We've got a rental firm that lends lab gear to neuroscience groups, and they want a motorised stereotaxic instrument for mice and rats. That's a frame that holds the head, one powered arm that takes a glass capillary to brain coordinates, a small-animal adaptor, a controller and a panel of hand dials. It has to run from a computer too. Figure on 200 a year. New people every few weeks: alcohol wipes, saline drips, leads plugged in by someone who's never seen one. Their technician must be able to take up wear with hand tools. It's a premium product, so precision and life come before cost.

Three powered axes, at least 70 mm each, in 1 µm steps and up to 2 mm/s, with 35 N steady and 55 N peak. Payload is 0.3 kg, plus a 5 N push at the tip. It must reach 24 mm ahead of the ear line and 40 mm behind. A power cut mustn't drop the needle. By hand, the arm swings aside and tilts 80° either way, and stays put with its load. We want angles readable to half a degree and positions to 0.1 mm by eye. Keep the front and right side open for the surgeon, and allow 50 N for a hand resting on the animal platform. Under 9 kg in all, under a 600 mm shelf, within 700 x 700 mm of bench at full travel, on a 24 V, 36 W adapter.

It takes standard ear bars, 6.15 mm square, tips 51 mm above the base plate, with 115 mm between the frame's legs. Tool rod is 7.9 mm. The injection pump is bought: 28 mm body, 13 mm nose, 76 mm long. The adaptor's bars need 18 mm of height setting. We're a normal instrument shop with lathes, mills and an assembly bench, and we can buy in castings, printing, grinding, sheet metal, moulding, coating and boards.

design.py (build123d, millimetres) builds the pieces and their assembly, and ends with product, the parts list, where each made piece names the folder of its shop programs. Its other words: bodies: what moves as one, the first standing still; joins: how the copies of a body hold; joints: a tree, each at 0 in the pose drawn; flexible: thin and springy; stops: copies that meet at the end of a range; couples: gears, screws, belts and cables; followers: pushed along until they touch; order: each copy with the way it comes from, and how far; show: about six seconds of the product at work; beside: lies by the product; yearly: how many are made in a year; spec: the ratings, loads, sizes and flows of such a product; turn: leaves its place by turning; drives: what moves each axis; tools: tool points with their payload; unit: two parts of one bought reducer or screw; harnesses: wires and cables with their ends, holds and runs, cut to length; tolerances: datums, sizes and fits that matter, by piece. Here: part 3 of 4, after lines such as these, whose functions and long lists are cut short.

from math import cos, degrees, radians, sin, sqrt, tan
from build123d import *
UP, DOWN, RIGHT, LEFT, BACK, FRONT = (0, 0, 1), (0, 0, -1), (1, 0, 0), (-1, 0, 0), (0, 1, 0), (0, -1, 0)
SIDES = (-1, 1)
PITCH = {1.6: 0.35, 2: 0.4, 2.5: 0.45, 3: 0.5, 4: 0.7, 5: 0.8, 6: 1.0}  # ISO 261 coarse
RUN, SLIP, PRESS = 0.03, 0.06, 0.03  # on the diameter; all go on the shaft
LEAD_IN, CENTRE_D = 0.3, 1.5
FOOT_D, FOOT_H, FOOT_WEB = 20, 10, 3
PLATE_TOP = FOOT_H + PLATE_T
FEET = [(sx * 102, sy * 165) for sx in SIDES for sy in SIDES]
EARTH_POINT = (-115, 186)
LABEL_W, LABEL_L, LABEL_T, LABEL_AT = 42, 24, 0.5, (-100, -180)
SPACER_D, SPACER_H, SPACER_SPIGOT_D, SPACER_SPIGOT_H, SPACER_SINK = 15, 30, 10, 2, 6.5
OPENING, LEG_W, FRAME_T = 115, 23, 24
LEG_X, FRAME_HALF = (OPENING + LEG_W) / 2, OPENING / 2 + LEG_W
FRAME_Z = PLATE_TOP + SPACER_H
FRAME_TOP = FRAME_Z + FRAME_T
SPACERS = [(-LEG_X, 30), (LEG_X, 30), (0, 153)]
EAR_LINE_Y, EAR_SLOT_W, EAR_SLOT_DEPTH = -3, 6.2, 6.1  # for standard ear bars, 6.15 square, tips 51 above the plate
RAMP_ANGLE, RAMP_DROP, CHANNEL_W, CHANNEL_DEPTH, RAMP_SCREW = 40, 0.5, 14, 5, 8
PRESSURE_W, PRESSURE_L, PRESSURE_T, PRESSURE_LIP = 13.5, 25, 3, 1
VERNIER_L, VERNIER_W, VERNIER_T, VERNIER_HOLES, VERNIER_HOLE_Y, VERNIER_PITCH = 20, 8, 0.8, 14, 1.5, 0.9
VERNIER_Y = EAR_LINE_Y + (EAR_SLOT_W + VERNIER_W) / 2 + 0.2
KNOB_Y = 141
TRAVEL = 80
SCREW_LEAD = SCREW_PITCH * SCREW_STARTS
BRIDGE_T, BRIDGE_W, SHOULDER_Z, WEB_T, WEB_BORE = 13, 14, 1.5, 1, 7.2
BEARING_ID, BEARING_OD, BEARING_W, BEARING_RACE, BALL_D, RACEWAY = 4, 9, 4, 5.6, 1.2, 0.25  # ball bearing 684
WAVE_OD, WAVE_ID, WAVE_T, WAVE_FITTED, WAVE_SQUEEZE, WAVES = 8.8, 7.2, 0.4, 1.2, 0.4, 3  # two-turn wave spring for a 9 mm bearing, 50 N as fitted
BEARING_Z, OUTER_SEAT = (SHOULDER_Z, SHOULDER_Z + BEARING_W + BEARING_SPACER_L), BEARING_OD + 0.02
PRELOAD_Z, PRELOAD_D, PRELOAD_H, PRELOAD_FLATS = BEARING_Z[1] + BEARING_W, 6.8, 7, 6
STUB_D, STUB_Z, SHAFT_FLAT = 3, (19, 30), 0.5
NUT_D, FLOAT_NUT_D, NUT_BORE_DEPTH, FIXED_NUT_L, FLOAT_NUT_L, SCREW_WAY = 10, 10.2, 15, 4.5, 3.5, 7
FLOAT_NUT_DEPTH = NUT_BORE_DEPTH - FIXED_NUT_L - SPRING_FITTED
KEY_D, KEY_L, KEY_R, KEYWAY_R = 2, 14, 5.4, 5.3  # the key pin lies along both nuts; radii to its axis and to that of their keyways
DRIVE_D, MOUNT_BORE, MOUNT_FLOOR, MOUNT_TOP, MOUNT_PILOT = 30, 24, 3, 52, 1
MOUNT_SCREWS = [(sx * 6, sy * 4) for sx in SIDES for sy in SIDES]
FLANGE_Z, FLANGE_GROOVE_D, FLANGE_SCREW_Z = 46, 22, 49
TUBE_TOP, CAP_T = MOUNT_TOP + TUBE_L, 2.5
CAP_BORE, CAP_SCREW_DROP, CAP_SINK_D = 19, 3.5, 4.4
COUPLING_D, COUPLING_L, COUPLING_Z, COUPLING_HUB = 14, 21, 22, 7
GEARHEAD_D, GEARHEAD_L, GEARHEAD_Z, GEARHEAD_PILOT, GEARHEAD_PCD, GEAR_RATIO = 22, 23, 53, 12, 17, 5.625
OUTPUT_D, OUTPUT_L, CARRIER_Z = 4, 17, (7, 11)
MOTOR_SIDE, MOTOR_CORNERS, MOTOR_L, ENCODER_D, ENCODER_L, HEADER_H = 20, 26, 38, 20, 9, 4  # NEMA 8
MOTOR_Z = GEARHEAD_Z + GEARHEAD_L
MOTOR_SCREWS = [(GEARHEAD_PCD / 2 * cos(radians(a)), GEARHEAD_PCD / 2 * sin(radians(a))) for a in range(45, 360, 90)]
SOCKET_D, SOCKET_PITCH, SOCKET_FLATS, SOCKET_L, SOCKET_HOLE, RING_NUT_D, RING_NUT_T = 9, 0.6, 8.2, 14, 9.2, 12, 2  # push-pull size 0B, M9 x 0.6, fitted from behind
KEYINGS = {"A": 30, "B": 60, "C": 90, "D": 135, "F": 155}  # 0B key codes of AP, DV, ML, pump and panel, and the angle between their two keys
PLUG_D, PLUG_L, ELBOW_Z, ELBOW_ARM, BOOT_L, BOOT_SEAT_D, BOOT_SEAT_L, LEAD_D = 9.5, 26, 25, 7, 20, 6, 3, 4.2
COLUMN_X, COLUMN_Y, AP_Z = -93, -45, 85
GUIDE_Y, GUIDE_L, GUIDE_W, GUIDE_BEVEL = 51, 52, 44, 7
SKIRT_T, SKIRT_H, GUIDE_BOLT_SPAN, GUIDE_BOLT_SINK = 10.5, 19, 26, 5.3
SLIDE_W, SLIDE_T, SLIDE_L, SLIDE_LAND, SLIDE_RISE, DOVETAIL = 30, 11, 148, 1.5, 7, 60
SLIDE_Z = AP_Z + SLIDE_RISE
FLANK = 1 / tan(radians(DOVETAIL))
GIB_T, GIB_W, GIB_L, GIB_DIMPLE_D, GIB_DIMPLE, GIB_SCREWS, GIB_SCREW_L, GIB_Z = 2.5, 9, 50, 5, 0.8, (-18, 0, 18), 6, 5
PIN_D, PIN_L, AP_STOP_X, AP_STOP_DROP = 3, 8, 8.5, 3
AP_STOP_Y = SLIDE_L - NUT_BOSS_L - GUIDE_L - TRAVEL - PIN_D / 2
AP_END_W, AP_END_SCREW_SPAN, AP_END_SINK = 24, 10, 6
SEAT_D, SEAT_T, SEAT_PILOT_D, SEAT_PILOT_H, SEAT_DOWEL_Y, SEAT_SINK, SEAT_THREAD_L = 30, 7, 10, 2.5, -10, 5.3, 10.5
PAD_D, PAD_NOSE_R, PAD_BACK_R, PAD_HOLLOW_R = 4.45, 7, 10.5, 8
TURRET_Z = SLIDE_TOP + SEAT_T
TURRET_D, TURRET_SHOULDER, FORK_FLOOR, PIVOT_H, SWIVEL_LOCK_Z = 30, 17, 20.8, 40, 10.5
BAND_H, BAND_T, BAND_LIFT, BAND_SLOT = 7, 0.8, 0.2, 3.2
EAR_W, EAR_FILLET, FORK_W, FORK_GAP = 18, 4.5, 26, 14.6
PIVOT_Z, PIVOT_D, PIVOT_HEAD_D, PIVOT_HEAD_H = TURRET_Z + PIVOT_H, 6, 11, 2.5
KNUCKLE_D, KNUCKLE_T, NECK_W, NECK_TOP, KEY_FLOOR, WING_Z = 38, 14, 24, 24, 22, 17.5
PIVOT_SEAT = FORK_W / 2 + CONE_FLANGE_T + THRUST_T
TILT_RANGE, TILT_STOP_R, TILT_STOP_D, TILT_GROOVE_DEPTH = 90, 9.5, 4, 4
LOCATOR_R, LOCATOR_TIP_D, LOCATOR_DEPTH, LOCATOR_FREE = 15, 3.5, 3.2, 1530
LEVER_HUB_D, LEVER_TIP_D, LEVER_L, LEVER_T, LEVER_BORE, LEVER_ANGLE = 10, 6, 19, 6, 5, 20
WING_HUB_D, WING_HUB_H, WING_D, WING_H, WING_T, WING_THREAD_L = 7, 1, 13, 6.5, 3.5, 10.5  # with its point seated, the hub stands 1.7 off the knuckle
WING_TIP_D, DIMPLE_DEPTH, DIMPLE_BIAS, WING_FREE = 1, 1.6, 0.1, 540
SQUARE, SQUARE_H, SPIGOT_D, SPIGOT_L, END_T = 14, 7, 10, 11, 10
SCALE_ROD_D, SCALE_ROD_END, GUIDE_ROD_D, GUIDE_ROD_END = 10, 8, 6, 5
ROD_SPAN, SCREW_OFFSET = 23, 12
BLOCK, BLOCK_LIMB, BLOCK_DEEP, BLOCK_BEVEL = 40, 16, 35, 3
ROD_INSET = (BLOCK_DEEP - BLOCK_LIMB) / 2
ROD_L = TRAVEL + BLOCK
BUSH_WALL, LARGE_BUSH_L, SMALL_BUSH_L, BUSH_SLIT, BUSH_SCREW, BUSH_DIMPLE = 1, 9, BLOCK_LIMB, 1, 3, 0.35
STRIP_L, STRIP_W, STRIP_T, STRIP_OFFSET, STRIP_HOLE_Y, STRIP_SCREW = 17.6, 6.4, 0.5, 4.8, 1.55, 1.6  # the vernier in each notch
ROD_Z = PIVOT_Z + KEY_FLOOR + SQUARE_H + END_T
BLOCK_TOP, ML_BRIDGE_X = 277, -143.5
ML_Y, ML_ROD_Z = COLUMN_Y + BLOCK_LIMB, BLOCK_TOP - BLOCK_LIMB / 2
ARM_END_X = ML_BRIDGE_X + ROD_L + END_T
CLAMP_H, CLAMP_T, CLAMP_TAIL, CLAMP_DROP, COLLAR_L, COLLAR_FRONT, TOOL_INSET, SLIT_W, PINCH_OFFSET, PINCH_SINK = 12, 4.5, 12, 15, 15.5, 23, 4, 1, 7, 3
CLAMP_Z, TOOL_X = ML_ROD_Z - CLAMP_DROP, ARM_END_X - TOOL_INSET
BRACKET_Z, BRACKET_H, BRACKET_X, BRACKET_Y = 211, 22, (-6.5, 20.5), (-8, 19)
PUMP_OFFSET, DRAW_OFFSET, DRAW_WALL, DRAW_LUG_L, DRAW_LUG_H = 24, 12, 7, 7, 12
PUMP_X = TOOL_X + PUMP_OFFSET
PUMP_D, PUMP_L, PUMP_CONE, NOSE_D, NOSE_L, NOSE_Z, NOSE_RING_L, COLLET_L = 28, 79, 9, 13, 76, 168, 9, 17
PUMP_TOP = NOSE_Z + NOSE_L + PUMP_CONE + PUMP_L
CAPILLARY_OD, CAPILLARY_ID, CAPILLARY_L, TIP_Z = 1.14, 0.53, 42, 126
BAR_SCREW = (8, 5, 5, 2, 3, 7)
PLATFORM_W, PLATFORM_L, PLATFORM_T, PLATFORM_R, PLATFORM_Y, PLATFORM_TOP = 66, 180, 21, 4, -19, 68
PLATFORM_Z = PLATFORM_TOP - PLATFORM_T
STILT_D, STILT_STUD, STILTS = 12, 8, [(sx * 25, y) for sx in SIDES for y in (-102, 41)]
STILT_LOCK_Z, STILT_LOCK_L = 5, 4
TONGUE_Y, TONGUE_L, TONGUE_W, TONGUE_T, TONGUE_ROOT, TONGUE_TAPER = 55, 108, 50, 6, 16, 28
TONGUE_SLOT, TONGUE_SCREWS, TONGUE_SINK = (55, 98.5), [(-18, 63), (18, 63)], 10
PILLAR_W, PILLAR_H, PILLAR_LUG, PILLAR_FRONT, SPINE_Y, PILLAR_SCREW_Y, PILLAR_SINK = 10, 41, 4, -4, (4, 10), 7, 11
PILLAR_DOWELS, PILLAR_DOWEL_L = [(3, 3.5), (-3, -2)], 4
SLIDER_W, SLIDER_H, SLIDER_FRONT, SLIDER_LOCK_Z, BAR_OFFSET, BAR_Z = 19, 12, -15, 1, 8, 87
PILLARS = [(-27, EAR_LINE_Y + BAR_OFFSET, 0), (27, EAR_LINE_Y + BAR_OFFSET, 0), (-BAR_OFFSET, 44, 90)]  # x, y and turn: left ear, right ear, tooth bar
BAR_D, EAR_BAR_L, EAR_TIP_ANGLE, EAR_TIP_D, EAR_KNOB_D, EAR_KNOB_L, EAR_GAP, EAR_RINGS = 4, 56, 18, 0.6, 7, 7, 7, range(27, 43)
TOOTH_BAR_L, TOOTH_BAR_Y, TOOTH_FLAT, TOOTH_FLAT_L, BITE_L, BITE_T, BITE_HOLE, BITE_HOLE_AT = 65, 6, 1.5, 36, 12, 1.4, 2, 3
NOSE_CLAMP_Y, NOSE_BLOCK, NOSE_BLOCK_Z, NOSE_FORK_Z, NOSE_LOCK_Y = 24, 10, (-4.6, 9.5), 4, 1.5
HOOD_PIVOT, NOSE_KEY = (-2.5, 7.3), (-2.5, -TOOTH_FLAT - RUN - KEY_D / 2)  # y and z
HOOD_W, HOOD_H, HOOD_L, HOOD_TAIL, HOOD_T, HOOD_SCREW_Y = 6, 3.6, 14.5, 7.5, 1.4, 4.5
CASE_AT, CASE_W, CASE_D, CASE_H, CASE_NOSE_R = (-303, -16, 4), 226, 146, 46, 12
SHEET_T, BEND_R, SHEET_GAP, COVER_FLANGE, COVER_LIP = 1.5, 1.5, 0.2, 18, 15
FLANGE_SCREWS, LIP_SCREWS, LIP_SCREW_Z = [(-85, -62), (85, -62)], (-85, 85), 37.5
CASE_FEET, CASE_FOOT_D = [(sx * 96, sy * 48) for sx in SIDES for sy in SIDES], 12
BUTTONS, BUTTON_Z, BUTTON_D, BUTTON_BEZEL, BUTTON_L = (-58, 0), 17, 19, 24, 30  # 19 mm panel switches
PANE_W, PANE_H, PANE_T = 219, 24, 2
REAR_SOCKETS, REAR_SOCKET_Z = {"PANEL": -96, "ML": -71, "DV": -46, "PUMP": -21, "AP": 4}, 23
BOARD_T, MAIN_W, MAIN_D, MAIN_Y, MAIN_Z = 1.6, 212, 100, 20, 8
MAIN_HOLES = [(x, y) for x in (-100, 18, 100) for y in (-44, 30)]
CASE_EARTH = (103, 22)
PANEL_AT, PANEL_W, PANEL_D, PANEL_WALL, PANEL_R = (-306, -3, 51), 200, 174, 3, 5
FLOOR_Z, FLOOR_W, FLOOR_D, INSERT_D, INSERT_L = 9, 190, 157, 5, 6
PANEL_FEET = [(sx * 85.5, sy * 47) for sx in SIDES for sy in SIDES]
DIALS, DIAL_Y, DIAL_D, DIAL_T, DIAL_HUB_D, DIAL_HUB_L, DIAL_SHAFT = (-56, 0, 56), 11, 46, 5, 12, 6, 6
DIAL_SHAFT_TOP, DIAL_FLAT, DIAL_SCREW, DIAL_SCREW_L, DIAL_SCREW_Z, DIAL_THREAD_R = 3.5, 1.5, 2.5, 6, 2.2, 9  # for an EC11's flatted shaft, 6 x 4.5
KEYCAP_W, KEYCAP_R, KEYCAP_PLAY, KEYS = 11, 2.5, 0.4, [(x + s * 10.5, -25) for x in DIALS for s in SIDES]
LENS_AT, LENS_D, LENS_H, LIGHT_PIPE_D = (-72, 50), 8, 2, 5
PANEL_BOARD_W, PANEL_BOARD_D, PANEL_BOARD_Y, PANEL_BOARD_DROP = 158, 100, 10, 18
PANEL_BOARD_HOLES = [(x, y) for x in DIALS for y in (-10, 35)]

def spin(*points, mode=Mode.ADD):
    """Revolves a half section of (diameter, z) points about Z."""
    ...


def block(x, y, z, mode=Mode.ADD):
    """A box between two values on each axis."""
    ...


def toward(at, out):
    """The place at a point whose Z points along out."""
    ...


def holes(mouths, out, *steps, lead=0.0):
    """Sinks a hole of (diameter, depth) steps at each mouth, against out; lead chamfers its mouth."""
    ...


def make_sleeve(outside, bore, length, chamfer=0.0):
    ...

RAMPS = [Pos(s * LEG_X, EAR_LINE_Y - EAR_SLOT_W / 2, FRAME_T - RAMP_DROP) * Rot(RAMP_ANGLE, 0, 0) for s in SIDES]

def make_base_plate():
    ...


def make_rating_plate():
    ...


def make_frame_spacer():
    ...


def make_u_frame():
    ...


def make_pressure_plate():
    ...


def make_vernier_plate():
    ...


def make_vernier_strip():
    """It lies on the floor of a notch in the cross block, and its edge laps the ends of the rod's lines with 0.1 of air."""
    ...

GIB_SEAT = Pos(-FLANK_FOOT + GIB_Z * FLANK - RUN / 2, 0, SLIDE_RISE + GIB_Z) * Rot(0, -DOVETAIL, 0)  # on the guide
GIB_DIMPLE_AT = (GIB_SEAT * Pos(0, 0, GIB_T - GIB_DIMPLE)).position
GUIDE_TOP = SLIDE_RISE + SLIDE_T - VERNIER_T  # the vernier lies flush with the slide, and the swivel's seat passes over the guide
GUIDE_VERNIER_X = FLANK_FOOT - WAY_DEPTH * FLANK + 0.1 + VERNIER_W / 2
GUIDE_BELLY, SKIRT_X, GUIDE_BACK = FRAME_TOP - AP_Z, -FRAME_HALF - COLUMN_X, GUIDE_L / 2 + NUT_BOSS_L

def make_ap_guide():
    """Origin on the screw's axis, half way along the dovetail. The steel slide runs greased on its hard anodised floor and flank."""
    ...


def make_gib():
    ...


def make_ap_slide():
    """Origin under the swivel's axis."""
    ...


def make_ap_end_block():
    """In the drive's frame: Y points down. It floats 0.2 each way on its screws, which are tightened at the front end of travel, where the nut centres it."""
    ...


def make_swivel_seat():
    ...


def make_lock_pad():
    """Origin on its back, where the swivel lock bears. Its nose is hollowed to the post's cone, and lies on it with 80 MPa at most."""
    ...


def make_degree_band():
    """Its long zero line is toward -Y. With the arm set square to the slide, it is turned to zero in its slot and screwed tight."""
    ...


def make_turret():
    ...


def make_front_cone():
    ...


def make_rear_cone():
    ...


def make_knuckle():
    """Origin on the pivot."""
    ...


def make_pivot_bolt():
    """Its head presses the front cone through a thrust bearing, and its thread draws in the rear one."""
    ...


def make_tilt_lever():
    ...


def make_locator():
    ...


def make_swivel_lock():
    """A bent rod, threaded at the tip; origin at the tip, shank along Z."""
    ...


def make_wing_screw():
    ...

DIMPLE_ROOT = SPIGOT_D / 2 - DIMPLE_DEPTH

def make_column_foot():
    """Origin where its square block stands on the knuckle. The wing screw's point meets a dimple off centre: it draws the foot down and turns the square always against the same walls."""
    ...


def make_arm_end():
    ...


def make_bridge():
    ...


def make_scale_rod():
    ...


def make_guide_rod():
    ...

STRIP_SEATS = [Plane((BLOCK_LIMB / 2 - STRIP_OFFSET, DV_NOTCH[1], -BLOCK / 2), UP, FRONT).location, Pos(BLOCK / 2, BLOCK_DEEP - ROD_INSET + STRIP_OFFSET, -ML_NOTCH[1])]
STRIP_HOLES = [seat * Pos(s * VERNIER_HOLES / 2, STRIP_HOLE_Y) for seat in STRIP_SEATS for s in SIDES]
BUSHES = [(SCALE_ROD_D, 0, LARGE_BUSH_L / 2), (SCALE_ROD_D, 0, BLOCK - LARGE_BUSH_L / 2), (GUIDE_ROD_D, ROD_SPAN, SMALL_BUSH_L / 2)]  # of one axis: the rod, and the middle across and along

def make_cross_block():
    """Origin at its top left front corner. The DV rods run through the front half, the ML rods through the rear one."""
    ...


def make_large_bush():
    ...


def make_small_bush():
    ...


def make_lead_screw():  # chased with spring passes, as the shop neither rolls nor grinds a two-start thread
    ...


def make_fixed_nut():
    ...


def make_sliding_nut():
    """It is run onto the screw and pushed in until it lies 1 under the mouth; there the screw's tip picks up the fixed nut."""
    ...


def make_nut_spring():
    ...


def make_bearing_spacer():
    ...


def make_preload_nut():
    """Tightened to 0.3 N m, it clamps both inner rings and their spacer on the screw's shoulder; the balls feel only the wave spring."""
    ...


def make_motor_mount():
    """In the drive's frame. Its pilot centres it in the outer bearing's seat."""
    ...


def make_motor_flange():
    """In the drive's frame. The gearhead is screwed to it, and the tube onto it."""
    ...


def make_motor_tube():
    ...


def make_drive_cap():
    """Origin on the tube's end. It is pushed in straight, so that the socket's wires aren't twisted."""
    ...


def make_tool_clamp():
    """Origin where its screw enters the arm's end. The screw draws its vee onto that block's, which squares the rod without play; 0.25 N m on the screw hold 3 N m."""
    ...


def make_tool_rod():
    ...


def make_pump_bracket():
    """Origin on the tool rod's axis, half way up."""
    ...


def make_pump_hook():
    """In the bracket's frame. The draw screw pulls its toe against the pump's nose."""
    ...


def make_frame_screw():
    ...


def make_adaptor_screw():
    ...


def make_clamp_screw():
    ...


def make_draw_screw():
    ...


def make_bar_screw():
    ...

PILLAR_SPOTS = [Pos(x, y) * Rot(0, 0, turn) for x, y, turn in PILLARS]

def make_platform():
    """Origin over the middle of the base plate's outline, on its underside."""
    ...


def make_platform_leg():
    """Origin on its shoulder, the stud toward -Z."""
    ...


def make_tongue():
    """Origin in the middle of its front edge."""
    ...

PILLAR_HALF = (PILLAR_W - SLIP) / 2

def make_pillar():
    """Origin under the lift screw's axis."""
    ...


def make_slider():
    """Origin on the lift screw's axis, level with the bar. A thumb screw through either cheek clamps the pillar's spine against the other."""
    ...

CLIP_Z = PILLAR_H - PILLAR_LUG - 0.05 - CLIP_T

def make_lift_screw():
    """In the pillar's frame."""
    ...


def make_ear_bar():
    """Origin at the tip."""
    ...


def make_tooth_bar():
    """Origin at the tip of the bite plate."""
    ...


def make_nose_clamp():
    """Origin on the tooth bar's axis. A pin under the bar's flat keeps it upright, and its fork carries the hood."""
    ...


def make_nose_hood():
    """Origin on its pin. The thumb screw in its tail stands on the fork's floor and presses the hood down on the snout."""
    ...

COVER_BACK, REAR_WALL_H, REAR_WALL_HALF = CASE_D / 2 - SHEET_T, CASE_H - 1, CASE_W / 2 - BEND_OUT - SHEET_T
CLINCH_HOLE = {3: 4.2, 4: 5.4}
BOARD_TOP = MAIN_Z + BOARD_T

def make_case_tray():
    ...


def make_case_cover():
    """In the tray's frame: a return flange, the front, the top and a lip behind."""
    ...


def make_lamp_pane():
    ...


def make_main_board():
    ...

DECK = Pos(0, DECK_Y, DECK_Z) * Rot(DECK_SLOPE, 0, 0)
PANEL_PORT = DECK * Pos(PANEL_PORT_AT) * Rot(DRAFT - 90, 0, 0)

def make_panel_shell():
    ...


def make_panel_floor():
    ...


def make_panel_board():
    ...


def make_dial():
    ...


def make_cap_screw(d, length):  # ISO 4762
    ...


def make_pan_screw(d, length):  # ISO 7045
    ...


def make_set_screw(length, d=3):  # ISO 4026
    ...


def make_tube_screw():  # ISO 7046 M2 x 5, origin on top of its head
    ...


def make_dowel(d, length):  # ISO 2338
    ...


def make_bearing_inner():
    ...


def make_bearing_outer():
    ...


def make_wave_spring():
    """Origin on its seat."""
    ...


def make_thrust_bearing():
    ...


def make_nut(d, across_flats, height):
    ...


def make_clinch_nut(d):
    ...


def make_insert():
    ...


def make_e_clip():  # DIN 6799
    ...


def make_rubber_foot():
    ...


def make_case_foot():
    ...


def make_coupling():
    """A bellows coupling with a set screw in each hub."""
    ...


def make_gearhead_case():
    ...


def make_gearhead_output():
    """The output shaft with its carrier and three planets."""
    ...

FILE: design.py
def make_stator():
    with BuildPart() as stator:
        with BuildSketch():
            Rectangle(MOTOR_SIDE, MOTOR_SIDE)
            Circle(MOTOR_CORNERS / 2, mode=Mode.INTERSECT)
        extrude(amount=MOTOR_L)
        spin((0, -1.5), (15, -1.5), (15, 0), (0, 0))
        spin((0, -1.5), (3.05, -1.5), (3.05, 6), (10.2, 6), (10.2, MOTOR_L - 6), (3.05, MOTOR_L - 6), (3.05, MOTOR_L), (0, MOTOR_L), mode=Mode.SUBTRACT)
    return stator.part


def make_rotor():
    with BuildPart() as rotor:
        spin((0, -11), (3, -11), (3, 6.05), (10, 6.05), (10, MOTOR_L - 6.05), (3, MOTOR_L - 6.05), (3, MOTOR_L + 5), (0, MOTOR_L + 5))
    return rotor.part


def make_motor_encoder():
    """Its JST ZH header also carries the windings."""
    with BuildPart() as encoder:
        spin((3.2, 0), (ENCODER_D, 0), (ENCODER_D, ENCODER_L), (0, ENCODER_L), (0, 5.5), (3.2, 5.5))
        block((-7.5, 7.5), (-2.2, 2.2), (ENCODER_L, ENCODER_L + HEADER_H))
    return encoder.part


def coding_keys(code, z, width, length, reach, mode):
    """The two keys of a plug, or their ways in a socket, downward from z."""
    with Locations(*[Pos(0, 0, z) * Rot(0, 0, s * KEYINGS[code] / 2) for s in SIDES]):
        Box(reach, width, length, align=(Align.MIN, Align.CENTER, Align.MAX), mode=mode)


def make_socket(code):
    """Origin on the wall's outer face. The groove in its bore takes the plug's latches."""
    mouth = RING_NUT_T
    with BuildPart() as socket:
        spin((0, -SOCKET_L), (7, -SOCKET_L), (7, -12), (SOCKET_D, -12), (SOCKET_D, mouth), *[(d, mouth - depth) for d, depth in ((7, 0), (7, 4.2), (7.7, 4.2), (7.7, 5.8), (7, 5.8), (7, 9.2), (0, 9.2))])
        block((-SOCKET_D, SOCKET_D), (-SOCKET_FLATS / 2, SOCKET_FLATS / 2), (-SOCKET_L, mouth), Mode.INTERSECT)
        coding_keys(code, mouth, 1, 2.7, 3.9, Mode.SUBTRACT)
    return socket.part


def make_ring_nut():
    with BuildPart() as nut:
        spin((SOCKET_D, 0), (RING_NUT_D, 0), (RING_NUT_D, RING_NUT_T - 0.5), (RING_NUT_D - 1, RING_NUT_T), (SOCKET_D, RING_NUT_T))
        block((-0.6, 0.6), (-RING_NUT_D, RING_NUT_D), (RING_NUT_T - 0.7, RING_NUT_T), Mode.SUBTRACT)
    return nut.part


def make_pump_socket():
    with BuildPart() as socket:
        add(make_socket("D"))
        spin((SOCKET_FLATS - 0.1, 0), (RING_NUT_D, 0), (RING_NUT_D, RING_NUT_T), (SOCKET_FLATS - 0.1, RING_NUT_T))
    return socket.part


PLUG_NOSE = [(0, -9), (6.95, -9), (6.95, -5.7), (7.6, -4.25), (6.95, -4.25), (6.95, 0), (PLUG_D, 0), (PLUG_D, 5), (PLUG_D - 0.6, 5), (PLUG_D - 0.6, 6), (PLUG_D, 6), (PLUG_D, 15), (PLUG_D - 1, 15)]


def make_straight_plug(code):
    with BuildPart() as plug:
        spin(*PLUG_NOSE, (PLUG_D - 1, PLUG_L), (BOOT_SEAT_D, PLUG_L), (BOOT_SEAT_D, PLUG_L + BOOT_SEAT_L), (0, PLUG_L + BOOT_SEAT_L))
        coding_keys(code, 0, 0.9, 2.5, 3.85, Mode.ADD)
    return plug.part


def make_elbow_plug(code):
    """The lead leaves toward +X."""
    with BuildPart() as plug:
        spin(*PLUG_NOSE, (PLUG_D - 1, ELBOW_Z - 5), (PLUG_D, ELBOW_Z - 5), (PLUG_D, ELBOW_Z + 4.5), (PLUG_D - 2, ELBOW_Z + 5.5), (0, ELBOW_Z + 5.5))
        with Locations(toward((0, 0, ELBOW_Z), RIGHT)):
            for d, length in ((8, ELBOW_ARM), (BOOT_SEAT_D, ELBOW_ARM + BOOT_SEAT_L)):
                Cylinder(d / 2, length, align=(Align.CENTER, Align.CENTER, Align.MIN))
        coding_keys(code, 0, 0.9, 2.5, 3.85, Mode.ADD)
    return plug.part


def make_boot():
    with BuildPart() as boot:
        spin((0, BOOT_SEAT_L), (BOOT_SEAT_D - 0.1, BOOT_SEAT_L), (BOOT_SEAT_D - 0.1, 0), (8, 0), (8, 3), (LEAD_D + 0.8, BOOT_L), (0, BOOT_L))
    return boot.part


def make_pump_body():
    ring_seam, barrel_seam = ([(d, z - 0.3), (d - 0.6, z), (d, z + 0.3)] for d, z in ((NOSE_D, NOSE_RING_L), (PUMP_D, NOSE_L + PUMP_CONE + 1)))
    with BuildPart() as pump:
        spin((0, 0), (NOSE_D - 2, 0), (NOSE_D, 1), *ring_seam, (NOSE_D, NOSE_L), (PUMP_D, NOSE_L + PUMP_CONE), *barrel_seam, (PUMP_D, PUMP_TOP - NOSE_Z), (PUMP_D - 3, PUMP_TOP - NOSE_Z),
             (PUMP_D - 3, PUMP_TOP - NOSE_Z - 15), (0, PUMP_TOP - NOSE_Z - 15))
    return pump.part


def make_pump_collet():
    with BuildPart() as collet:
        spin((CAPILLARY_OD, -COLLET_L), (4, -COLLET_L), (8, 6 - COLLET_L), (8, 0), (CAPILLARY_OD, 0))
    return collet.part


def make_capillary():
    with BuildPart() as capillary:
        spin((0.1, 0), (0.3, 0), (CAPILLARY_OD, 8), (CAPILLARY_OD, CAPILLARY_L), (CAPILLARY_ID, CAPILLARY_L), (CAPILLARY_ID, 8))
    return capillary.part

def make_button():
    """Origin on the wall's outer face."""
    with BuildPart() as button:
        spin((0, -BUTTON_L), (16, -BUTTON_L), (16, -18), (BUTTON_D, -18), (BUTTON_D, 0), (BUTTON_BEZEL, 0), (BUTTON_BEZEL, 0.6), (BUTTON_BEZEL - 3, 2), (18, 2), (18, 0), (12, 0), (12, 2), (0, 2))
    return button.part


def make_dial_encoder():
    with BuildPart() as encoder:
        block((-6, 6), (-6, 6), (0, 6.5))
        spin((0, 6.5), (7, 6.5), (7, 11.5), (0, 11.5))
        holes([(0, 0, 11.5)], UP, (4.05, 9))
    return encoder.part


def make_encoder_shaft():
    d, top = DIAL_SHAFT - 0.05, PANEL_BOARD_DROP + DIAL_SHAFT_TOP
    with BuildPart() as shaft:
        spin((0, 2.5), (4, 2.5), (4, 11.6), (d, 11.6), (d, top - 0.5), (d - 1, top), (0, top))
        block((-d, d), (DIAL_FLAT, d), (top - 7, top), Mode.SUBTRACT)
    return shaft.part


def make_key_switch():
    with BuildPart() as switch:
        block((-6, 6), (-6, 6), (0, 3.5))
        spin((0, 3.5), (6.5, 3.5), (6, 13), (0, 13))
    return switch.part


def make_keycap():  # it clips over the switch's stem
    with BuildPart() as cap:
        with BuildSketch(Plane.XY.offset(13)):
            RectangleRounded(KEYCAP_W, KEYCAP_W, KEYCAP_R)
        extrude(amount=PANEL_BOARD_DROP + 2 - 13)
        fillet(cap.edges().group_by(Axis.Z)[-1], 1.2)
    return cap.part


def make_light_pipe():
    with BuildPart() as pipe:
        spin((0, 2 - PANEL_BOARD_DROP), (LIGHT_PIPE_D - 0.2, 2 - PANEL_BOARD_DROP), (LIGHT_PIPE_D - 0.2, -PANEL_WALL - 1), (LIGHT_PIPE_D + 0.08, -PANEL_WALL), (LIGHT_PIPE_D + 0.08, 0),
             (LENS_D, 0), (LENS_D, LENS_H), (0, LENS_H))
        fillet(pipe.edges().sort_by(Axis.Z)[-1], 1.5)
    return pipe.part


# Where things stand

FRAME = Pos(0, 0, FRAME_Z)
GUIDE = Pos(COLUMN_X, GUIDE_Y, AP_Z)
SLIDE = Pos(COLUMN_X, COLUMN_Y, SLIDE_Z)
TURRET = Pos(COLUMN_X, COLUMN_Y, TURRET_Z)
PIVOT = Pos(COLUMN_X, COLUMN_Y, PIVOT_Z)
COLUMN = Pos(COLUMN_X, COLUMN_Y, ROD_Z)
ARM = Plane((ML_BRIDGE_X, ML_Y, ML_ROD_Z), FRONT, RIGHT).location
BLOCK_X = COLUMN_X - BLOCK_LIMB / 2
CROSS = Pos(BLOCK_X, COLUMN_Y - ROD_INSET, BLOCK_TOP)
AXES = ("AP", "DV", "ML")
DRIVES = [Plane((COLUMN_X, COLUMN_Y + SLIDE_L, AP_Z), RIGHT, BACK).location,
          Plane((COLUMN_X + SCREW_OFFSET, COLUMN_Y, ROD_Z + ROD_L), RIGHT, UP).location,
          Plane((ML_BRIDGE_X, ML_Y, ML_ROD_Z - SCREW_OFFSET), UP, LEFT).location]
NUTS = [Plane((COLUMN_X, GUIDE_Y + GUIDE_BACK, AP_Z), DOWN, BACK).location,
        Plane((COLUMN_X + SCREW_OFFSET, COLUMN_Y, BLOCK_TOP), FRONT, UP).location,
        Plane((BLOCK_X, ML_Y, ML_ROD_Z - SCREW_OFFSET), BACK, LEFT).location]
BORES = [Plane((COLUMN_X, COLUMN_Y, BLOCK_TOP), RIGHT, DOWN).location, Plane((BLOCK_X, ML_Y, ML_ROD_Z), DOWN, RIGHT).location]
ROD_ENDS = ((0, SCALE_ROD_END), (ROD_SPAN, GUIDE_ROD_END))
ROD_SCREWS = ([(COLUMN_X + dx, COLUMN_Y - (d - RUN) / 2 - 3, ROD_Z + z) for z in (-END_T / 2, ROD_L + END_T / 2) for dx, d in ROD_ENDS]
              + [(ML_BRIDGE_X + x, ML_Y - (d - RUN) / 2 - 3, ML_ROD_Z - dz) for x in (-END_T / 2, ROD_L + END_T / 2) for dz, d in ROD_ENDS])
CLAMP = Pos(ARM_END_X, ML_Y, CLAMP_Z)
BRACKET = Pos(TOOL_X, COLUMN_Y, BRACKET_Z)
PUMP = Pos(PUMP_X, COLUMN_Y)
POSTS = [Pos(0, 0, PLATFORM_TOP) * spot for spot in PILLAR_SPOTS]
SLIDERS = [Pos(0, 0, BAR_Z) * spot for spot in PILLAR_SPOTS]
LOCK_SIDES = (-1, 1, 1)  # each slider's lock stands away from the head
BAR_SCREW_SEAT = (BAR_D - SLIP) / 2 + BAR_SCREW[5]
NOSE = Pos(0, NOSE_CLAMP_Y, BAR_Z)
HOOD = NOSE * Pos(0, *HOOD_PIVOT)
CASE, PANEL = Pos(CASE_AT), Pos(PANEL_AT)
FACE = PANEL * DECK
PANEL_BOARD = FACE * Pos(0, 0, -PANEL_BOARD_DROP)
FLIP = Rot(180, 0, 0)
BUTTON_SEATS = [CASE * Plane((x, -CASE_D / 2, BUTTON_Z), RIGHT, FRONT).location for x in BUTTONS]
LEADS = (*AXES, "PUMP", "PANEL")
TUBES = [drive * Rot(0, 0, turn) for drive, turn in zip(DRIVES, (0, -45, 0))]
FAR_PORTS = [*[place * Pos(0, 0, TUBE_TOP + CAP_T) * Rot(0, 0, 180) for place in TUBES], PUMP * Pos(0, 0, PUMP_TOP + CAP_T), PANEL * PANEL_PORT]
NEAR_PORTS = [CASE * Plane((REAR_SOCKETS[lead], CASE_D / 2, REAR_SOCKET_Z), RIGHT, BACK).location for lead in LEADS]
PORTS = FAR_PORTS + NEAR_PORTS
PORT_WALLS = [CAP_T] * 3 + [None, PANEL_WALL] + [SHEET_T] * 5  # the pump comes with its socket
PLUGS = [port * Pos(0, 0, RING_NUT_T) for port in PORTS]
BOOTS = [plug * Pos(ELBOW_ARM, 0, ELBOW_Z) * Rot(0, 90, 0) for plug in PLUGS[:3]] + [plug * Pos(0, 0, PLUG_L) for plug in PLUGS[3:]]
LEAD_NETS = {**{lead: [f"{lead}_A1", f"{lead}_A2", f"{lead}_B1", f"{lead}_B2", "+5V", "GND", f"{lead}_S1", f"{lead}_S2", "GND"] for lead in LEADS[:4]}, "PANEL": ["+5V", "GND", "TO_PANEL", "FROM_PANEL"]}
POWER_NETS, STOP_NETS = ["SUPPLY", "+24V", "RING", "GND"], ["+24V", "VM"]
LUG_T = 0.8
EARTHS = [Pos(*EARTH_POINT, PLATE_TOP), CASE * toward((CASE_EARTH[0], CASE_D / 2, CASE_EARTH[1]), BACK)]

if __name__ == "__main__":
    rubber_foot, foot_screw, spacer, spacer_bolt = make_rubber_foot(), make_pan_screw(4, 8), make_frame_spacer(), make_cap_screw(6, 45)
    pressure_plate, frame_screw, vernier, vernier_screw = make_pressure_plate(), make_frame_screw(), make_vernier_plate(), make_pan_screw(2, 4)
    guide_bolt, gib_screw, dowel, key_pin, set_screw, block_screw = make_cap_screw(5, 16), make_set_screw(GIB_SCREW_L), make_dowel(PIN_D, PIN_L), make_dowel(KEY_D, KEY_L), make_set_screw(3), make_cap_screw(3, 12)
    bridge, scale_rod, guide_rod, large_bush, small_bush = make_bridge(), make_scale_rod(), make_guide_rod(), make_large_bush(), make_small_bush()
    lead_screw, fixed_nut, sliding_nut, nut_spring = make_lead_screw(), make_fixed_nut(), make_sliding_nut(), make_nut_spring()
    inner_ring, outer_ring, bearing_spacer, wave_spring = make_bearing_inner(), make_bearing_outer(), make_bearing_spacer(), make_wave_spring()
    vernier_strip, strip_screw = make_vernier_strip(), make_pan_screw(STRIP_SCREW, 3)
    preload_nut, mount, mount_screw, coupling = make_preload_nut(), make_motor_mount(), make_cap_screw(2.5, 8), make_coupling()
    flange, motor_screw, tube, cap = make_motor_flange(), make_cap_screw(2, 10), make_motor_tube(), make_drive_cap()
    flange_screw, tube_screw = make_set_screw(4), make_tube_screw()
    gearhead, output, stator, rotor, motor_encoder = make_gearhead_case(), make_gearhead_output(), make_stator(), make_rotor(), make_motor_encoder()
    socket_nut, ring_nut, boot = make_nut(SOCKET_D, 11, 2), make_ring_nut(), make_boot()
    pillar_dowel, nose_pin, dial_screw = make_dowel(KEY_D, PILLAR_DOWEL_L), make_dowel(KEY_D, NOSE_BLOCK), make_set_screw(DIAL_SCREW_L, DIAL_SCREW)
    leg, tongue_screw, pillar, pillar_screw, slider = make_platform_leg(), make_cap_screw(4, 16), make_pillar(), make_cap_screw(3, 16), make_slider()
    lift_screw, e_clip, ear_bar, bar_screw = make_lift_screw(), make_e_clip(), make_ear_bar(), make_bar_screw()
    case_foot, standoff, case_screw, clinch_nut = make_case_foot(), make_sleeve(CLINCH_HOLE[3], 3, MAIN_Z), make_pan_screw(3, 6), make_clinch_nut(3)
    button, button_nut, insert, panel_screw, board_screw = make_button(), make_nut(BUTTON_D, 22, 3), make_insert(), make_pan_screw(4, 10), make_pan_screw(2.9, 9.5)
    dial, dial_encoder, encoder_shaft, key_switch, keycap = make_dial(), make_dial_encoder(), make_encoder_shaft(), make_key_switch(), make_keycap()
    verniers = [Pos(s * LEG_X, VERNIER_Y, FRAME_TOP) for s in SIDES] + [GUIDE * Pos(GUIDE_VERNIER_X, 0, GUIDE_TOP) * Rot(0, 0, -90)]

    assembly = Compound(children=[
        Pos(0, 0, FOOT_H) * make_base_plate(),  # Base plate-1
        *[Pos(x, y, FOOT_H) * rubber_foot for x, y in FEET],  # Rubber foot
        *[Pos(x, y, FOOT_H - FOOT_WEB) * FLIP * foot_screw for x, y in FEET],  # Foot screw
        Pos(*LABEL_AT, PLATE_TOP) * make_rating_plate(),  # Rating plate-1
        *[Pos(x, y, PLATE_TOP) * spacer for x, y in SPACERS],  # Frame spacer
        *[Pos(x, y, FOOT_H + SPACER_SINK) * FLIP * spacer_bolt for x, y in SPACERS],  # Spacer bolt
        FRAME * make_u_frame(),  # U frame-1
        *[FRAME * ramp * Pos(0, -RAMP_SCREW) * pressure_plate for ramp in RAMPS],  # Pressure plate
        *[FRAME * ramp * Pos(0, -RAMP_SCREW, PRESSURE_T) * frame_screw for ramp in RAMPS],  # Frame screw
        Pos(0, KNOB_Y, FRAME_TOP) * make_adaptor_screw(),  # Adaptor screw-1
        *[place * vernier for place in verniers],  # Vernier plate
        *[place * Pos(s * VERNIER_HOLES / 2, VERNIER_HOLE_Y, VERNIER_T) * vernier_screw for place in verniers for s in SIDES],  # Vernier screw
        GUIDE * make_ap_guide(),  # AP guide-1
        *[GUIDE * toward((SKIRT_X - SKIRT_T + GUIDE_BOLT_SINK, s * GUIDE_BOLT_SPAN / 2, GUIDE_BELLY - FRAME_T / 2), LEFT) * guide_bolt for s in SIDES],  # Guide bolt
        GUIDE * GIB_SEAT * make_gib(),  # Gib-1
        *[GUIDE * toward((GIB_DIMPLE_AT.X - 1.14 * FLANK - GIB_SCREW_L, y, GIB_DIMPLE_AT.Z), LEFT) * gib_screw for y in GIB_SCREWS],  # Gib screw
        SLIDE * make_ap_slide(),  # AP slide-1
        SLIDE * Pos(AP_STOP_X, AP_STOP_Y, -AP_STOP_DROP) * dowel,  # Dowel-1
        SLIDE * Pos(0, SEAT_DOWEL_Y, SLIDE_T - 4.5) * dowel,  # Dowel-2
        PIVOT * toward((0, FORK_W / 2, -TILT_STOP_R), FRONT) * make_dowel(TILT_STOP_D, 10),  # Tilt dowel-1
        DRIVES[0] * make_ap_end_block(),  # AP end block-1
        *[DRIVES[0] * Pos(s * AP_END_SCREW_SPAN / 2, -SLIDE_RISE - SLIDE_T / 2, BRIDGE_T - AP_END_SINK) * block_screw for s in SIDES],  # Block screw
        SLIDE * Pos(0, 0, SLIDE_T) * make_swivel_seat(),  # Swivel seat-1
        SLIDE * Pos(0, 0, SEAT_SINK) * FLIP * make_cap_screw(5, 12),  # Seat bolt-1
        TURRET * make_turret(),  # Turret-1
        TURRET * Pos(0, 0, BAND_LIFT) * make_degree_band(),  # Degree band-1
        TURRET * toward((0, TURRET_D / 2, BAND_LIFT + BAND_H / 2), BACK) * vernier_screw,  # Band screw-1
        TURRET * Plane((-PAD_BACK_R, 0, SWIVEL_LOCK_Z), UP, RIGHT).location * make_lock_pad(),  # Lock pad-1
        TURRET * Plane((-PAD_BACK_R, 0, SWIVEL_LOCK_Z), DOWN, LEFT).location * make_swivel_lock(),  # Swivel lock-1
        PIVOT * make_knuckle(),  # Knuckle-1
        PIVOT * toward((0, -FORK_W / 2, 0), BACK) * make_front_cone(),  # Front cone-1
        PIVOT * toward((0, FORK_W / 2, 0), FRONT) * make_rear_cone(),  # Rear cone-1
        PIVOT * toward((0, -PIVOT_SEAT, 0), BACK) * make_thrust_bearing(),  # Thrust bearing-1
        PIVOT * toward((0, -PIVOT_SEAT, 0), FRONT) * make_pivot_bolt(),  # Pivot bolt-1
        PIVOT * Plane((0, -PIVOT_SEAT - PIVOT_HEAD_H, 0), DOWN, FRONT).location * Rot(0, 0, -LEVER_ANGLE) * make_tilt_lever(),  # Tilt lever-1
        PIVOT * toward((0, FORK_W / 2, -LOCATOR_R), BACK) * make_locator(),  # Locator-1
        PIVOT * Plane((-DIMPLE_ROOT - DIMPLE_BIAS * sqrt(2) - WING_TIP_D / 2 - WING_THREAD_L, 0, WING_Z), UP, LEFT).location * make_wing_screw(),  # Wing screw-1
        PIVOT * Pos(0, 0, KEY_FLOOR) * make_column_foot(),  # Column foot-1
        *[place * scale_rod for place in (COLUMN, ARM)],  # Scale rod
        *[place * guide_rod for place in (COLUMN * Pos(ROD_SPAN, 0), ARM * Pos(0, ROD_SPAN))],  # Guide rod
        *[place * bridge for place in (DRIVES[1], DRIVES[2] * Rot(0, 0, 180))],  # Bridge
        Plane((ARM_END_X, ML_Y, ML_ROD_Z), DOWN, LEFT).location * make_arm_end(),  # Arm end-1
        *[toward(at, FRONT) * set_screw for at in ROD_SCREWS],  # Rod screw
        CROSS * make_cross_block(),  # Cross block-1
        *[CROSS * seat * vernier_strip for seat in STRIP_SEATS],  # Vernier strip
        *[CROSS * hole * Pos(0, 0, STRIP_T) * strip_screw for hole in STRIP_HOLES],  # Strip screw
        *[bore * Pos(0, 0, z) * large_bush for bore in BORES for z in (0, BLOCK - LARGE_BUSH_L)],  # Large bush
        *[bore * Pos(ROD_SPAN, 0) * small_bush for bore in BORES],  # Small bush
        *[bore * toward((across, (d + PRESS) / 2 + BUSH_WALL - BUSH_DIMPLE + 3, along), BACK) * set_screw for bore in BORES for d, across, along in BUSHES],  # Bush screw
        *[nut * Pos(0, 0, -NUT_BORE_DEPTH) * fixed_nut for nut in NUTS],  # Fixed nut
        *[nut * Pos(0, 0, FIXED_NUT_L - NUT_BORE_DEPTH) * nut_spring for nut in NUTS],  # Nut spring
        *[nut * Pos(0, 0, -FLOAT_NUT_DEPTH) * sliding_nut for nut in NUTS],  # Sliding nut
        *[nut * Pos(KEY_R, 0, -NUT_BORE_DEPTH) * key_pin for nut in NUTS],  # Key pin
        *[drive * lead_screw for drive in DRIVES],  # Lead screw
        *[drive * Pos(0, 0, z) * inner_ring for drive in DRIVES for z in BEARING_Z],  # Bearing inner
        *[drive * Pos(0, 0, z) * outer_ring for drive in DRIVES for z in BEARING_Z],  # Bearing outer
        *[drive * Pos(0, 0, BEARING_Z[0] + BEARING_W) * bearing_spacer for drive in DRIVES],  # Bearing spacer
        *[drive * Pos(0, 0, BEARING_Z[1] - WAVE_FITTED) * wave_spring for drive in DRIVES],  # Wave spring
        *[drive * Pos(0, 0, PRELOAD_Z) * preload_nut for drive in DRIVES],  # Preload nut
        *[drive * mount for drive in DRIVES],  # Motor mount
        *[drive * Pos(x, y, BRIDGE_T + MOUNT_FLOOR) * mount_screw for drive in DRIVES for x, y in MOUNT_SCREWS],  # Mount screw
        *[drive * Pos(0, 0, COUPLING_Z) * coupling for drive in DRIVES],  # Coupling
        *[drive * toward((0, SHAFT_FLAT - d / 2 - 3, COUPLING_Z + z), FRONT) * set_screw for drive in DRIVES for d, z in ((STUB_D, COUPLING_HUB / 2), (OUTPUT_D, COUPLING_L - COUPLING_HUB / 2))],  # Coupling screw
        *[drive * flange for drive in DRIVES],  # Motor flange
        *[drive * toward((s * DRIVE_D / 2, 0, FLANGE_SCREW_Z), (s, 0, 0)) * flange_screw for drive in DRIVES for s in SIDES],  # Flange screw
        *[drive * Pos(x, y, FLANGE_Z) * FLIP * motor_screw for drive in DRIVES for x, y in MOTOR_SCREWS],  # Motor screw
        *[drive * Pos(0, 0, GEARHEAD_Z) * gearhead for drive in DRIVES],  # Gearhead case
        *[drive * Pos(0, 0, GEARHEAD_Z) * output for drive in DRIVES],  # Gearhead output
        *[drive * Pos(0, 0, MOTOR_Z) * stator for drive in DRIVES],  # Motor stator
        *[drive * Pos(0, 0, MOTOR_Z) * rotor for drive in DRIVES],  # Motor rotor
        *[drive * Pos(0, 0, MOTOR_Z + MOTOR_L) * motor_encoder for drive in DRIVES],  # Motor encoder
        *[place * Pos(0, 0, MOUNT_TOP) * tube for place in TUBES],  # Motor tube
        *[place * Pos(0, 0, TUBE_TOP) * cap for place in TUBES],  # Drive cap
        *[place * toward((0, DRIVE_D / 2, TUBE_TOP - CAP_SCREW_DROP), BACK) * tube_screw for place in TUBES],  # Tube screw
        CLAMP * make_tool_clamp(),  # Tool clamp-1
        CLAMP * toward((CLAMP_T, 0, 0), RIGHT) * make_clamp_screw(),  # Clamp screw-1
        CLAMP * toward((-TOOL_INSET - PINCH_OFFSET, PINCH_SINK - COLLAR_FRONT, 0), FRONT) * block_screw,  # Pinch screw-1
        BRACKET * Pos(0, 0, BRACKET_H / 2) * make_tool_rod(),  # Tool rod-1
        BRACKET * make_pump_bracket(),  # Pump bracket-1
        BRACKET * make_pump_hook(),  # Pump hook-1
        BRACKET * toward((BRACKET_X[0] - DRAW_LUG_L, DRAW_OFFSET, 0), LEFT) * make_draw_screw(),  # Draw screw-1
        PUMP * Pos(0, 0, NOSE_Z) * make_pump_body(),  # Pump body-1
        PUMP * Pos(0, 0, PUMP_TOP) * make_sleeve(PUMP_D, SOCKET_HOLE, CAP_T, LEAD_IN),  # Pump cap-1
        PUMP * Pos(0, 0, NOSE_Z) * make_pump_collet(),  # Pump collet-1
        PUMP * Pos(0, 0, TIP_Z) * make_capillary(),  # Capillary-1
        Pos(0, 0, PLATFORM_Z) * make_platform(),  # Platform-1
        *[Pos(x, y, PLATFORM_Z) * FLIP * leg for x, y in STILTS],  # Platform leg
        Pos(*STILTS[0], PLATFORM_Z) * toward((0, -2.5 - STILT_LOCK_L, STILT_LOCK_Z), FRONT) * make_set_screw(STILT_LOCK_L),  # Leg screw-1
        Pos(0, TONGUE_Y, PLATFORM_TOP) * make_tongue(),  # Tongue-1
        *[Pos(x, y, PLATFORM_Z + TONGUE_SINK) * FLIP * tongue_screw for x, y in TONGUE_SCREWS],  # Tongue screw
        *[post * pillar for post in POSTS],  # Pillar
        *[post * Pos(0, PILLAR_SCREW_Y, PILLAR_SINK - PLATFORM_T) * FLIP * pillar_screw for post in POSTS],  # Pillar screw
        *[post * Pos(x, y, -PILLAR_DOWEL_L / 2) * pillar_dowel for post in POSTS for x, y in PILLAR_DOWELS],  # Pillar dowel
        *[place * slider for place in SLIDERS],  # Slider
        *[post * lift_screw for post in POSTS],  # Lift screw
        *[post * Pos(0, 0, CLIP_Z) * e_clip for post in POSTS],  # E clip
        *[toward((s * EAR_GAP / 2, EAR_LINE_Y, BAR_Z), (s, 0, 0)) * ear_bar for s in SIDES],  # Ear bar
        Plane((0, TOOTH_BAR_Y, BAR_Z), RIGHT, BACK).location * make_tooth_bar(),  # Tooth bar-1
        NOSE * make_nose_clamp(),  # Nose clamp-1
        HOOD * make_nose_hood(),  # Nose hood-1
        *[NOSE * toward((NOSE_BLOCK / 2, *pin), LEFT) * nose_pin for pin in (HOOD_PIVOT, NOSE_KEY)],  # Nose pin
        *[place * toward((0, -BAR_OFFSET - BAR_SCREW_SEAT, 0), FRONT) * bar_screw for place in SLIDERS],  # Bar screw
        NOSE * toward((BAR_SCREW_SEAT, NOSE_LOCK_Y, 0), RIGHT) * bar_screw,  # Bar screw-4
        *[place * toward((s * (PILLAR_HALF + BAR_SCREW[5]), sum(SPINE_Y) / 2, SLIDER_LOCK_Z), (s, 0, 0)) * bar_screw for place, s in zip(SLIDERS, LOCK_SIDES)],  # Slider lock
        NOSE * Pos(0, HOOD_PIVOT[0] + HOOD_SCREW_Y, NOSE_FORK_Z + BAR_SCREW[5]) * bar_screw,  # Bar screw-5
        CASE * make_case_tray(),  # Case tray-1
        CASE * make_case_cover(),  # Case cover-1
        *[CASE * Pos(x, y) * case_foot for x, y in CASE_FEET],  # Case foot

        *[CASE * Pos(x, y + MAIN_Y) * standoff for x, y in MAIN_HOLES],  # Standoff
        CASE * Pos(0, MAIN_Y, MAIN_Z) * make_main_board(),  # Main board-1
        *[CASE * Pos(x, y + MAIN_Y, BOARD_TOP) * case_screw for x, y in MAIN_HOLES],  # Main board screw
        *[CASE * Pos(x, y, 2 * SHEET_T) * clinch_nut for x, y in FLANGE_SCREWS],  # Clinch nut
        *[CASE * toward((x, COVER_BACK - SHEET_T, LIP_SCREW_Z), FRONT) * clinch_nut for x in LIP_SCREWS],  # Clinch nut
        *[CASE * Pos(x, y) * FLIP * case_screw for x, y in FLANGE_SCREWS],  # Case screw
        *[CASE * toward((x, CASE_D / 2, LIP_SCREW_Z), BACK) * case_screw for x in LIP_SCREWS],  # Case screw
        CASE * Plane((0, SHEET_T - CASE_D / 2, BUTTON_Z), RIGHT, BACK).location * make_lamp_pane(),  # Lamp pane-1
        BUTTON_SEATS[0] * button,  # Power button-1
        BUTTON_SEATS[1] * button,  # Stop button-1
        *[seat * Pos(0, 0, -SHEET_T - PANE_T) * FLIP * button_nut for seat in BUTTON_SEATS],  # Button nut
        *[earth * Pos(0, 0, LUG_T) * make_pan_screw(4, 6) for earth in EARTHS],  # Earth screw
        EARTHS[1] * Pos(0, 0, -SHEET_T) * FLIP * make_clinch_nut(4),  # Earth nut-1
        PANEL * make_panel_shell(),  # Panel shell-1
        PANEL * Pos(0, 0, FLOOR_Z) * make_panel_floor(),  # Panel floor-1
        *[PANEL * Pos(x, y, FLOOR_Z + SHEET_T) * FLIP * insert for x, y in PANEL_FEET],  # Insert
        *[PANEL * Pos(x, y, FLOOR_Z) * rubber_foot for x, y in PANEL_FEET],  # Rubber foot
        *[PANEL * Pos(x, y, FLOOR_Z - FOOT_WEB) * FLIP * panel_screw for x, y in PANEL_FEET],  # Panel screw
        PANEL_BOARD * Pos(0, PANEL_BOARD_Y, -BOARD_T) * make_panel_board(),  # Panel board-1
        *[PANEL_BOARD * Pos(x, y, -BOARD_T) * FLIP * board_screw for x, y in PANEL_BOARD_HOLES],  # Panel board screw
        *[PANEL_BOARD * Pos(x, DIAL_Y) * dial_encoder for x in DIALS],  # Dial encoder
        *[PANEL_BOARD * Pos(x, DIAL_Y) * encoder_shaft for x in DIALS],  # Encoder shaft
        *[FACE * Pos(x, DIAL_Y) * dial for x in DIALS],  # Dial
        *[FACE * toward((x, DIAL_Y + DIAL_FLAT + DIAL_SCREW_L, DIAL_SCREW_Z), BACK) * dial_screw for x in DIALS],  # Dial screw
        *[PANEL_BOARD * Pos(x, y) * key_switch for x, y in KEYS],  # Key switch
        *[PANEL_BOARD * Pos(x, y) * keycap for x, y in KEYS],  # Key cap
        FACE * Pos(*LENS_AT) * make_light_pipe(),  # Light pipe-1
        PORTS[3] * make_pump_socket(),  # Pump socket-1
        *[port * make_socket("A") for port in PORTS[0::5]],  # Socket A
        *[port * make_socket("B") for port in PORTS[1::5]],  # Socket B
        *[port * make_socket("C") for port in PORTS[2::5]],  # Socket C
        NEAR_PORTS[3] * make_socket("D"),  # Socket D-1
        *[port * make_socket("F") for port in PORTS[4::5]],  # Socket F
        *[port * ring_nut for port, wall in zip(PORTS, PORT_WALLS) if wall],  # Ring nut
        *[port * Pos(0, 0, -wall) * FLIP * socket_nut for port, wall in zip(PORTS, PORT_WALLS) if wall],  # Socket nut
        PLUGS[0] * make_elbow_plug("A"),  # Elbow plug A-1
        PLUGS[1] * make_elbow_plug("B"),  # Elbow plug B-1
        PLUGS[2] * make_elbow_plug("C"),  # Elbow plug C-1
        PLUGS[5] * make_straight_plug("A"),  # Straight plug A-1
        PLUGS[6] * make_straight_plug("B"),  # Straight plug B-1
        PLUGS[7] * make_straight_plug("C"),  # Straight plug C-1
        *[plug * make_straight_plug("D") for plug in PLUGS[3::5]],  # Straight plug D
        *[plug * make_straight_plug("F") for plug in PLUGS[4::5]],  # Straight plug F
        *[place * boot for place in BOOTS],  # Plug boot
    ])


# The product

ALU, SHEET_ALU, STAINLESS, SHEET_STAINLESS, BRONZE = "aluminium 6061-T6", "aluminium 5052-H32", "stainless steel 303", "stainless steel 304", "phosphor bronze"
NICKEL_SILVER = "nickel silver"
SATIN, BRIGHT, BLACK, STEEL = "#d0d3d4 anodised aluminium", "aluminium", "#18181a black anodised", "stainless steel"
GEARMOTOR = "NEMA 8 hybrid stepper motor, 38 long, 0.6 A 30 mNm, with 22 mm planetary gearbox 5.625:1 and encoder"
INJECTOR = "nanolitre injection pump, stepper 0.3 A, with glass capillary"
CONTACTS = {code: f"0B, {len(LEAD_NETS[lead])} pins, 2 A, key code {code}" for code, lead in zip(KEYINGS, LEADS)}
DIAL_ENCODER, KEY_SWITCH = "rotary encoder EC11, 20 detents, flatted shaft", "tactile switch 12 x 12 with square cap"


def made(name, material, finish, *threads):
    return {name: {"folder": name.lower().replace(" ", "_"), "material": material, "finish": finish, **({"threads": list(threads)} if threads else {})}}


def male(d, z0, z1, pitch=None):
    return {"male": True, "d": d, "pitch": pitch or PITCH[d], "from": [0, 0, z0], "to": [0, 0, z1]}


def female(d, mouth, way, depth, pitch=None):
    return {"male": False, "d": d, "pitch": pitch or PITCH[d], "from": list(mouth), "to": list(Vector(mouth) + Vector(way) * depth)}


def some(name, *numbers):
    return [f"{name}-{n}" for n in numbers]


def batch(name, count, which=1):
    """The which-th set of count copies."""
    return some(name, *range((which - 1) * count + 1, which * count + 1))


def each(which, *names):
    return [f"{name}-{which}" for name in names]


def at(place, x=0.0, y=0.0, z=0.0):
    return [round(v, 3) for v in (place * Pos(x, y, z)).position]


def way(place, direction=UP):
    return [round(v, 5) for v in (place * Pos(direction)).position - place.position]


def put(copies, side=None, travel=30, **more):
    return {"put": [copies] if isinstance(copies, str) else copies, **({"from": list(side), "travel": travel} if side else {}), **more}


def built(name, side, travel, *steps, **more):
    """A group that is built aside and then put in."""
    return [{"group": name, "steps": list(steps)}, put("@" + name, side, travel, **more)]


def housing_of(k):
    """What stands still round drive k."""
    return (each(k, "Wave spring", "Motor mount", "Motor flange", "Gearhead case", "Motor stator", "Motor encoder", "Motor tube", "Drive cap", "Tube screw", "Socket nut", "Ring nut", "Plug boot")
            + [SOCKETS[k - 1], PLUG_COPIES[k - 1]] + batch("Bearing outer", 2, k) + batch("Mount screw", 4, k) + batch("Flange screw", 2, k) + batch("Motor screw", 4, k))


def nut_steps(k):
    return [put(f"{name}-{k}", way(NUTS[k - 1])) for name in ("Key pin", "Fixed nut")]


def drive_steps(k, end_block, *fixing):
    """Drive k is built in line from its end block outward; fixing holds that block."""
    drive, axis = DRIVES[k - 1], AXES[k - 1]
    out, back, window = way(drive), way(drive, DOWN), way(drive, FRONT)
    return [put(f"Nut spring-{k}", out), put(f"Sliding nut-{k}", out), put(f"Lead screw-{k}", out, 96, lead=SCREW_LEAD, at=at(drive)),
            put(each(2 * k - 1, "Bearing outer", "Bearing inner"), out), put(end_block, out, 35), *fixing,
            put(f"Bearing spacer-{k}", out), put(f"Wave spring-{k}", out), put(each(2 * k, "Bearing outer", "Bearing inner"), out), put(f"Preload nut-{k}", out),
            put(f"Motor mount-{k}", out), put(batch("Mount screw", 4, k), out, 50), put(f"Coupling-{k}", out, 40), put(f"Coupling screw-{2 * k - 1}", window),
            *built(f"{axis} motor", out, 30, put(each(k, "Gearhead case", "Gearhead output", "Motor stator", "Motor rotor", "Motor encoder")), put(f"Motor flange-{k}", back), put(batch("Motor screw", 4, k), back)),
            put(f"Flange screw-{2 * k - 1}", way(drive, LEFT), 10), put(f"Flange screw-{2 * k}", way(drive, RIGHT), 10), put(f"Coupling screw-{2 * k}", window), put(f"Motor tube-{k}", out, 110),
            *built(f"{axis} cap", out, 30, put(SOCKETS[k - 1]), put(f"Socket nut-{k}", out), put(f"Drive cap-{k}", out), put(f"Ring nut-{k}", out)), put(f"Tube screw-{k}", way(TUBES[k - 1], BACK), 10)]


def joint(name, kind, on, moves, place, axis, span=None, **more):
    return {"name": name, "type": kind, "on": on, "moves": moves, "at": at(place), "axis": list(axis), **({"range": span} if span else {}), **more}


def stops(name, span, low, high):
    return [{"joint": name, "at": end, "between": pair} for end, pair in zip(span, (low, high)) if pair]


AP_FRONT = GUIDE_Y + GUIDE_BACK - COLUMN_Y - SLIDE_L
DV_BOTTOM = ROD_Z + BLOCK - BLOCK_TOP
ML_RIGHT = BLOCK_X - ML_BRIDGE_X
AP_SPAN, DV_SPAN, ML_SPAN = [AP_FRONT, AP_FRONT + TRAVEL], [DV_BOTTOM, DV_BOTTOM + TRAVEL], [ML_RIGHT - TRAVEL, ML_RIGHT]
LIFT_SPAN = [PLATFORM_TOP + PILLAR_LUG + SLIDER_H / 2 - BAR_Z, PLATFORM_TOP + CLIP_Z - SLIDER_H / 2 - BAR_Z]
NOSE_ROOM = PILLARS[2][1] - SLIDER_W / 2 - NOSE_CLAMP_Y - NOSE_BLOCK / 2
TOOTH_ROOM = TOOTH_BAR_Y + TOOTH_BAR_L - EAR_KNOB_L - PILLARS[2][1] - SLIDER_W / 2
CARRIERS, LIFTS = ("AP slide", "column", "ML arm"), ("left ear", "right ear", "tooth")
SOCKETS = ["Socket A-1", "Socket B-1", "Socket C-1", "Pump socket-1", "Socket F-1", "Socket A-2", "Socket B-2", "Socket C-2", "Socket D-1", "Socket F-2"]
PLUG_COPIES = [*[f"Elbow plug {code}-1" for code in "ABC"], *[f"Straight plug {code}-1" for code in "DFABC"], *[f"Straight plug {code}-2" for code in "DF"]]
HOOD_SPAN, HOOD_TURNS = [-11, 19], [-1350, 3600]  # the hood stands 1 to 7 over the bite plate
# At 0.6 A the motor runs with 18 mNm, and x 5.625 x 0.85 the screw with 86. With the nuts' preload and a friction of 0.15, 35 N ask 66 mNm and 55 N ask 84
RATED_N, PEAK_N, TOP_SPEED = 35, 55, 2

# Supply: 24 V, 1.5 A from the mains adapter, through inlet, fuse, reverse diode and power button.
#   VM, 24 V, 1.2 A: through the stop button to the four TMC2226 drivers (2 A each).
#   5 V from a TPS5430, fused at 0.5 A: encoders, pump sensors, dial panel, ring lamp, TTL output. 3.3 V, 0.1 A from an AMS1117: STM32F072 and driver logic.
# AP, DV and ML motors (0.6 A, the full scale of a 0.36 ohm sense resistor) and their encoders: drivers U3 to U5 and timer inputs, by J1 to J3, a tail, a lead of four screened pairs and the drive's tail.
#   The screens go to ground by pin 9, at the controller only; each sensor line has 4.7 nF and 1k ahead of its Schmitt input.
#   Each tail is soldered to its socket on the bench; the socket then goes through its wall from inside. Each lead has a key code of its own at both ends.
#   The position is counted, and is set against the engraved scales after power-up.
# Pump motor (0.3 A) and its two end sensors: driver U6, by J4, a tail and a like lead. No brakes: the preloaded nuts and the motors' detents hold the load.
# Earth: the main board's six plated mounting holes bond ground to the tray through its clinched standoffs, and the earth lead takes it on to the base plate.
#   Their seats and threads are masked when the pieces are coated. The adapter is of class I, with its minus on protective earth.
# Dials and keys: the panel board, on a serial line by J5. Power button: J6. Stop button: J7; it opens VM.
COLOURS = ("red", "blue", "green", "black", "brown", "grey", "white", "yellow", "violet")
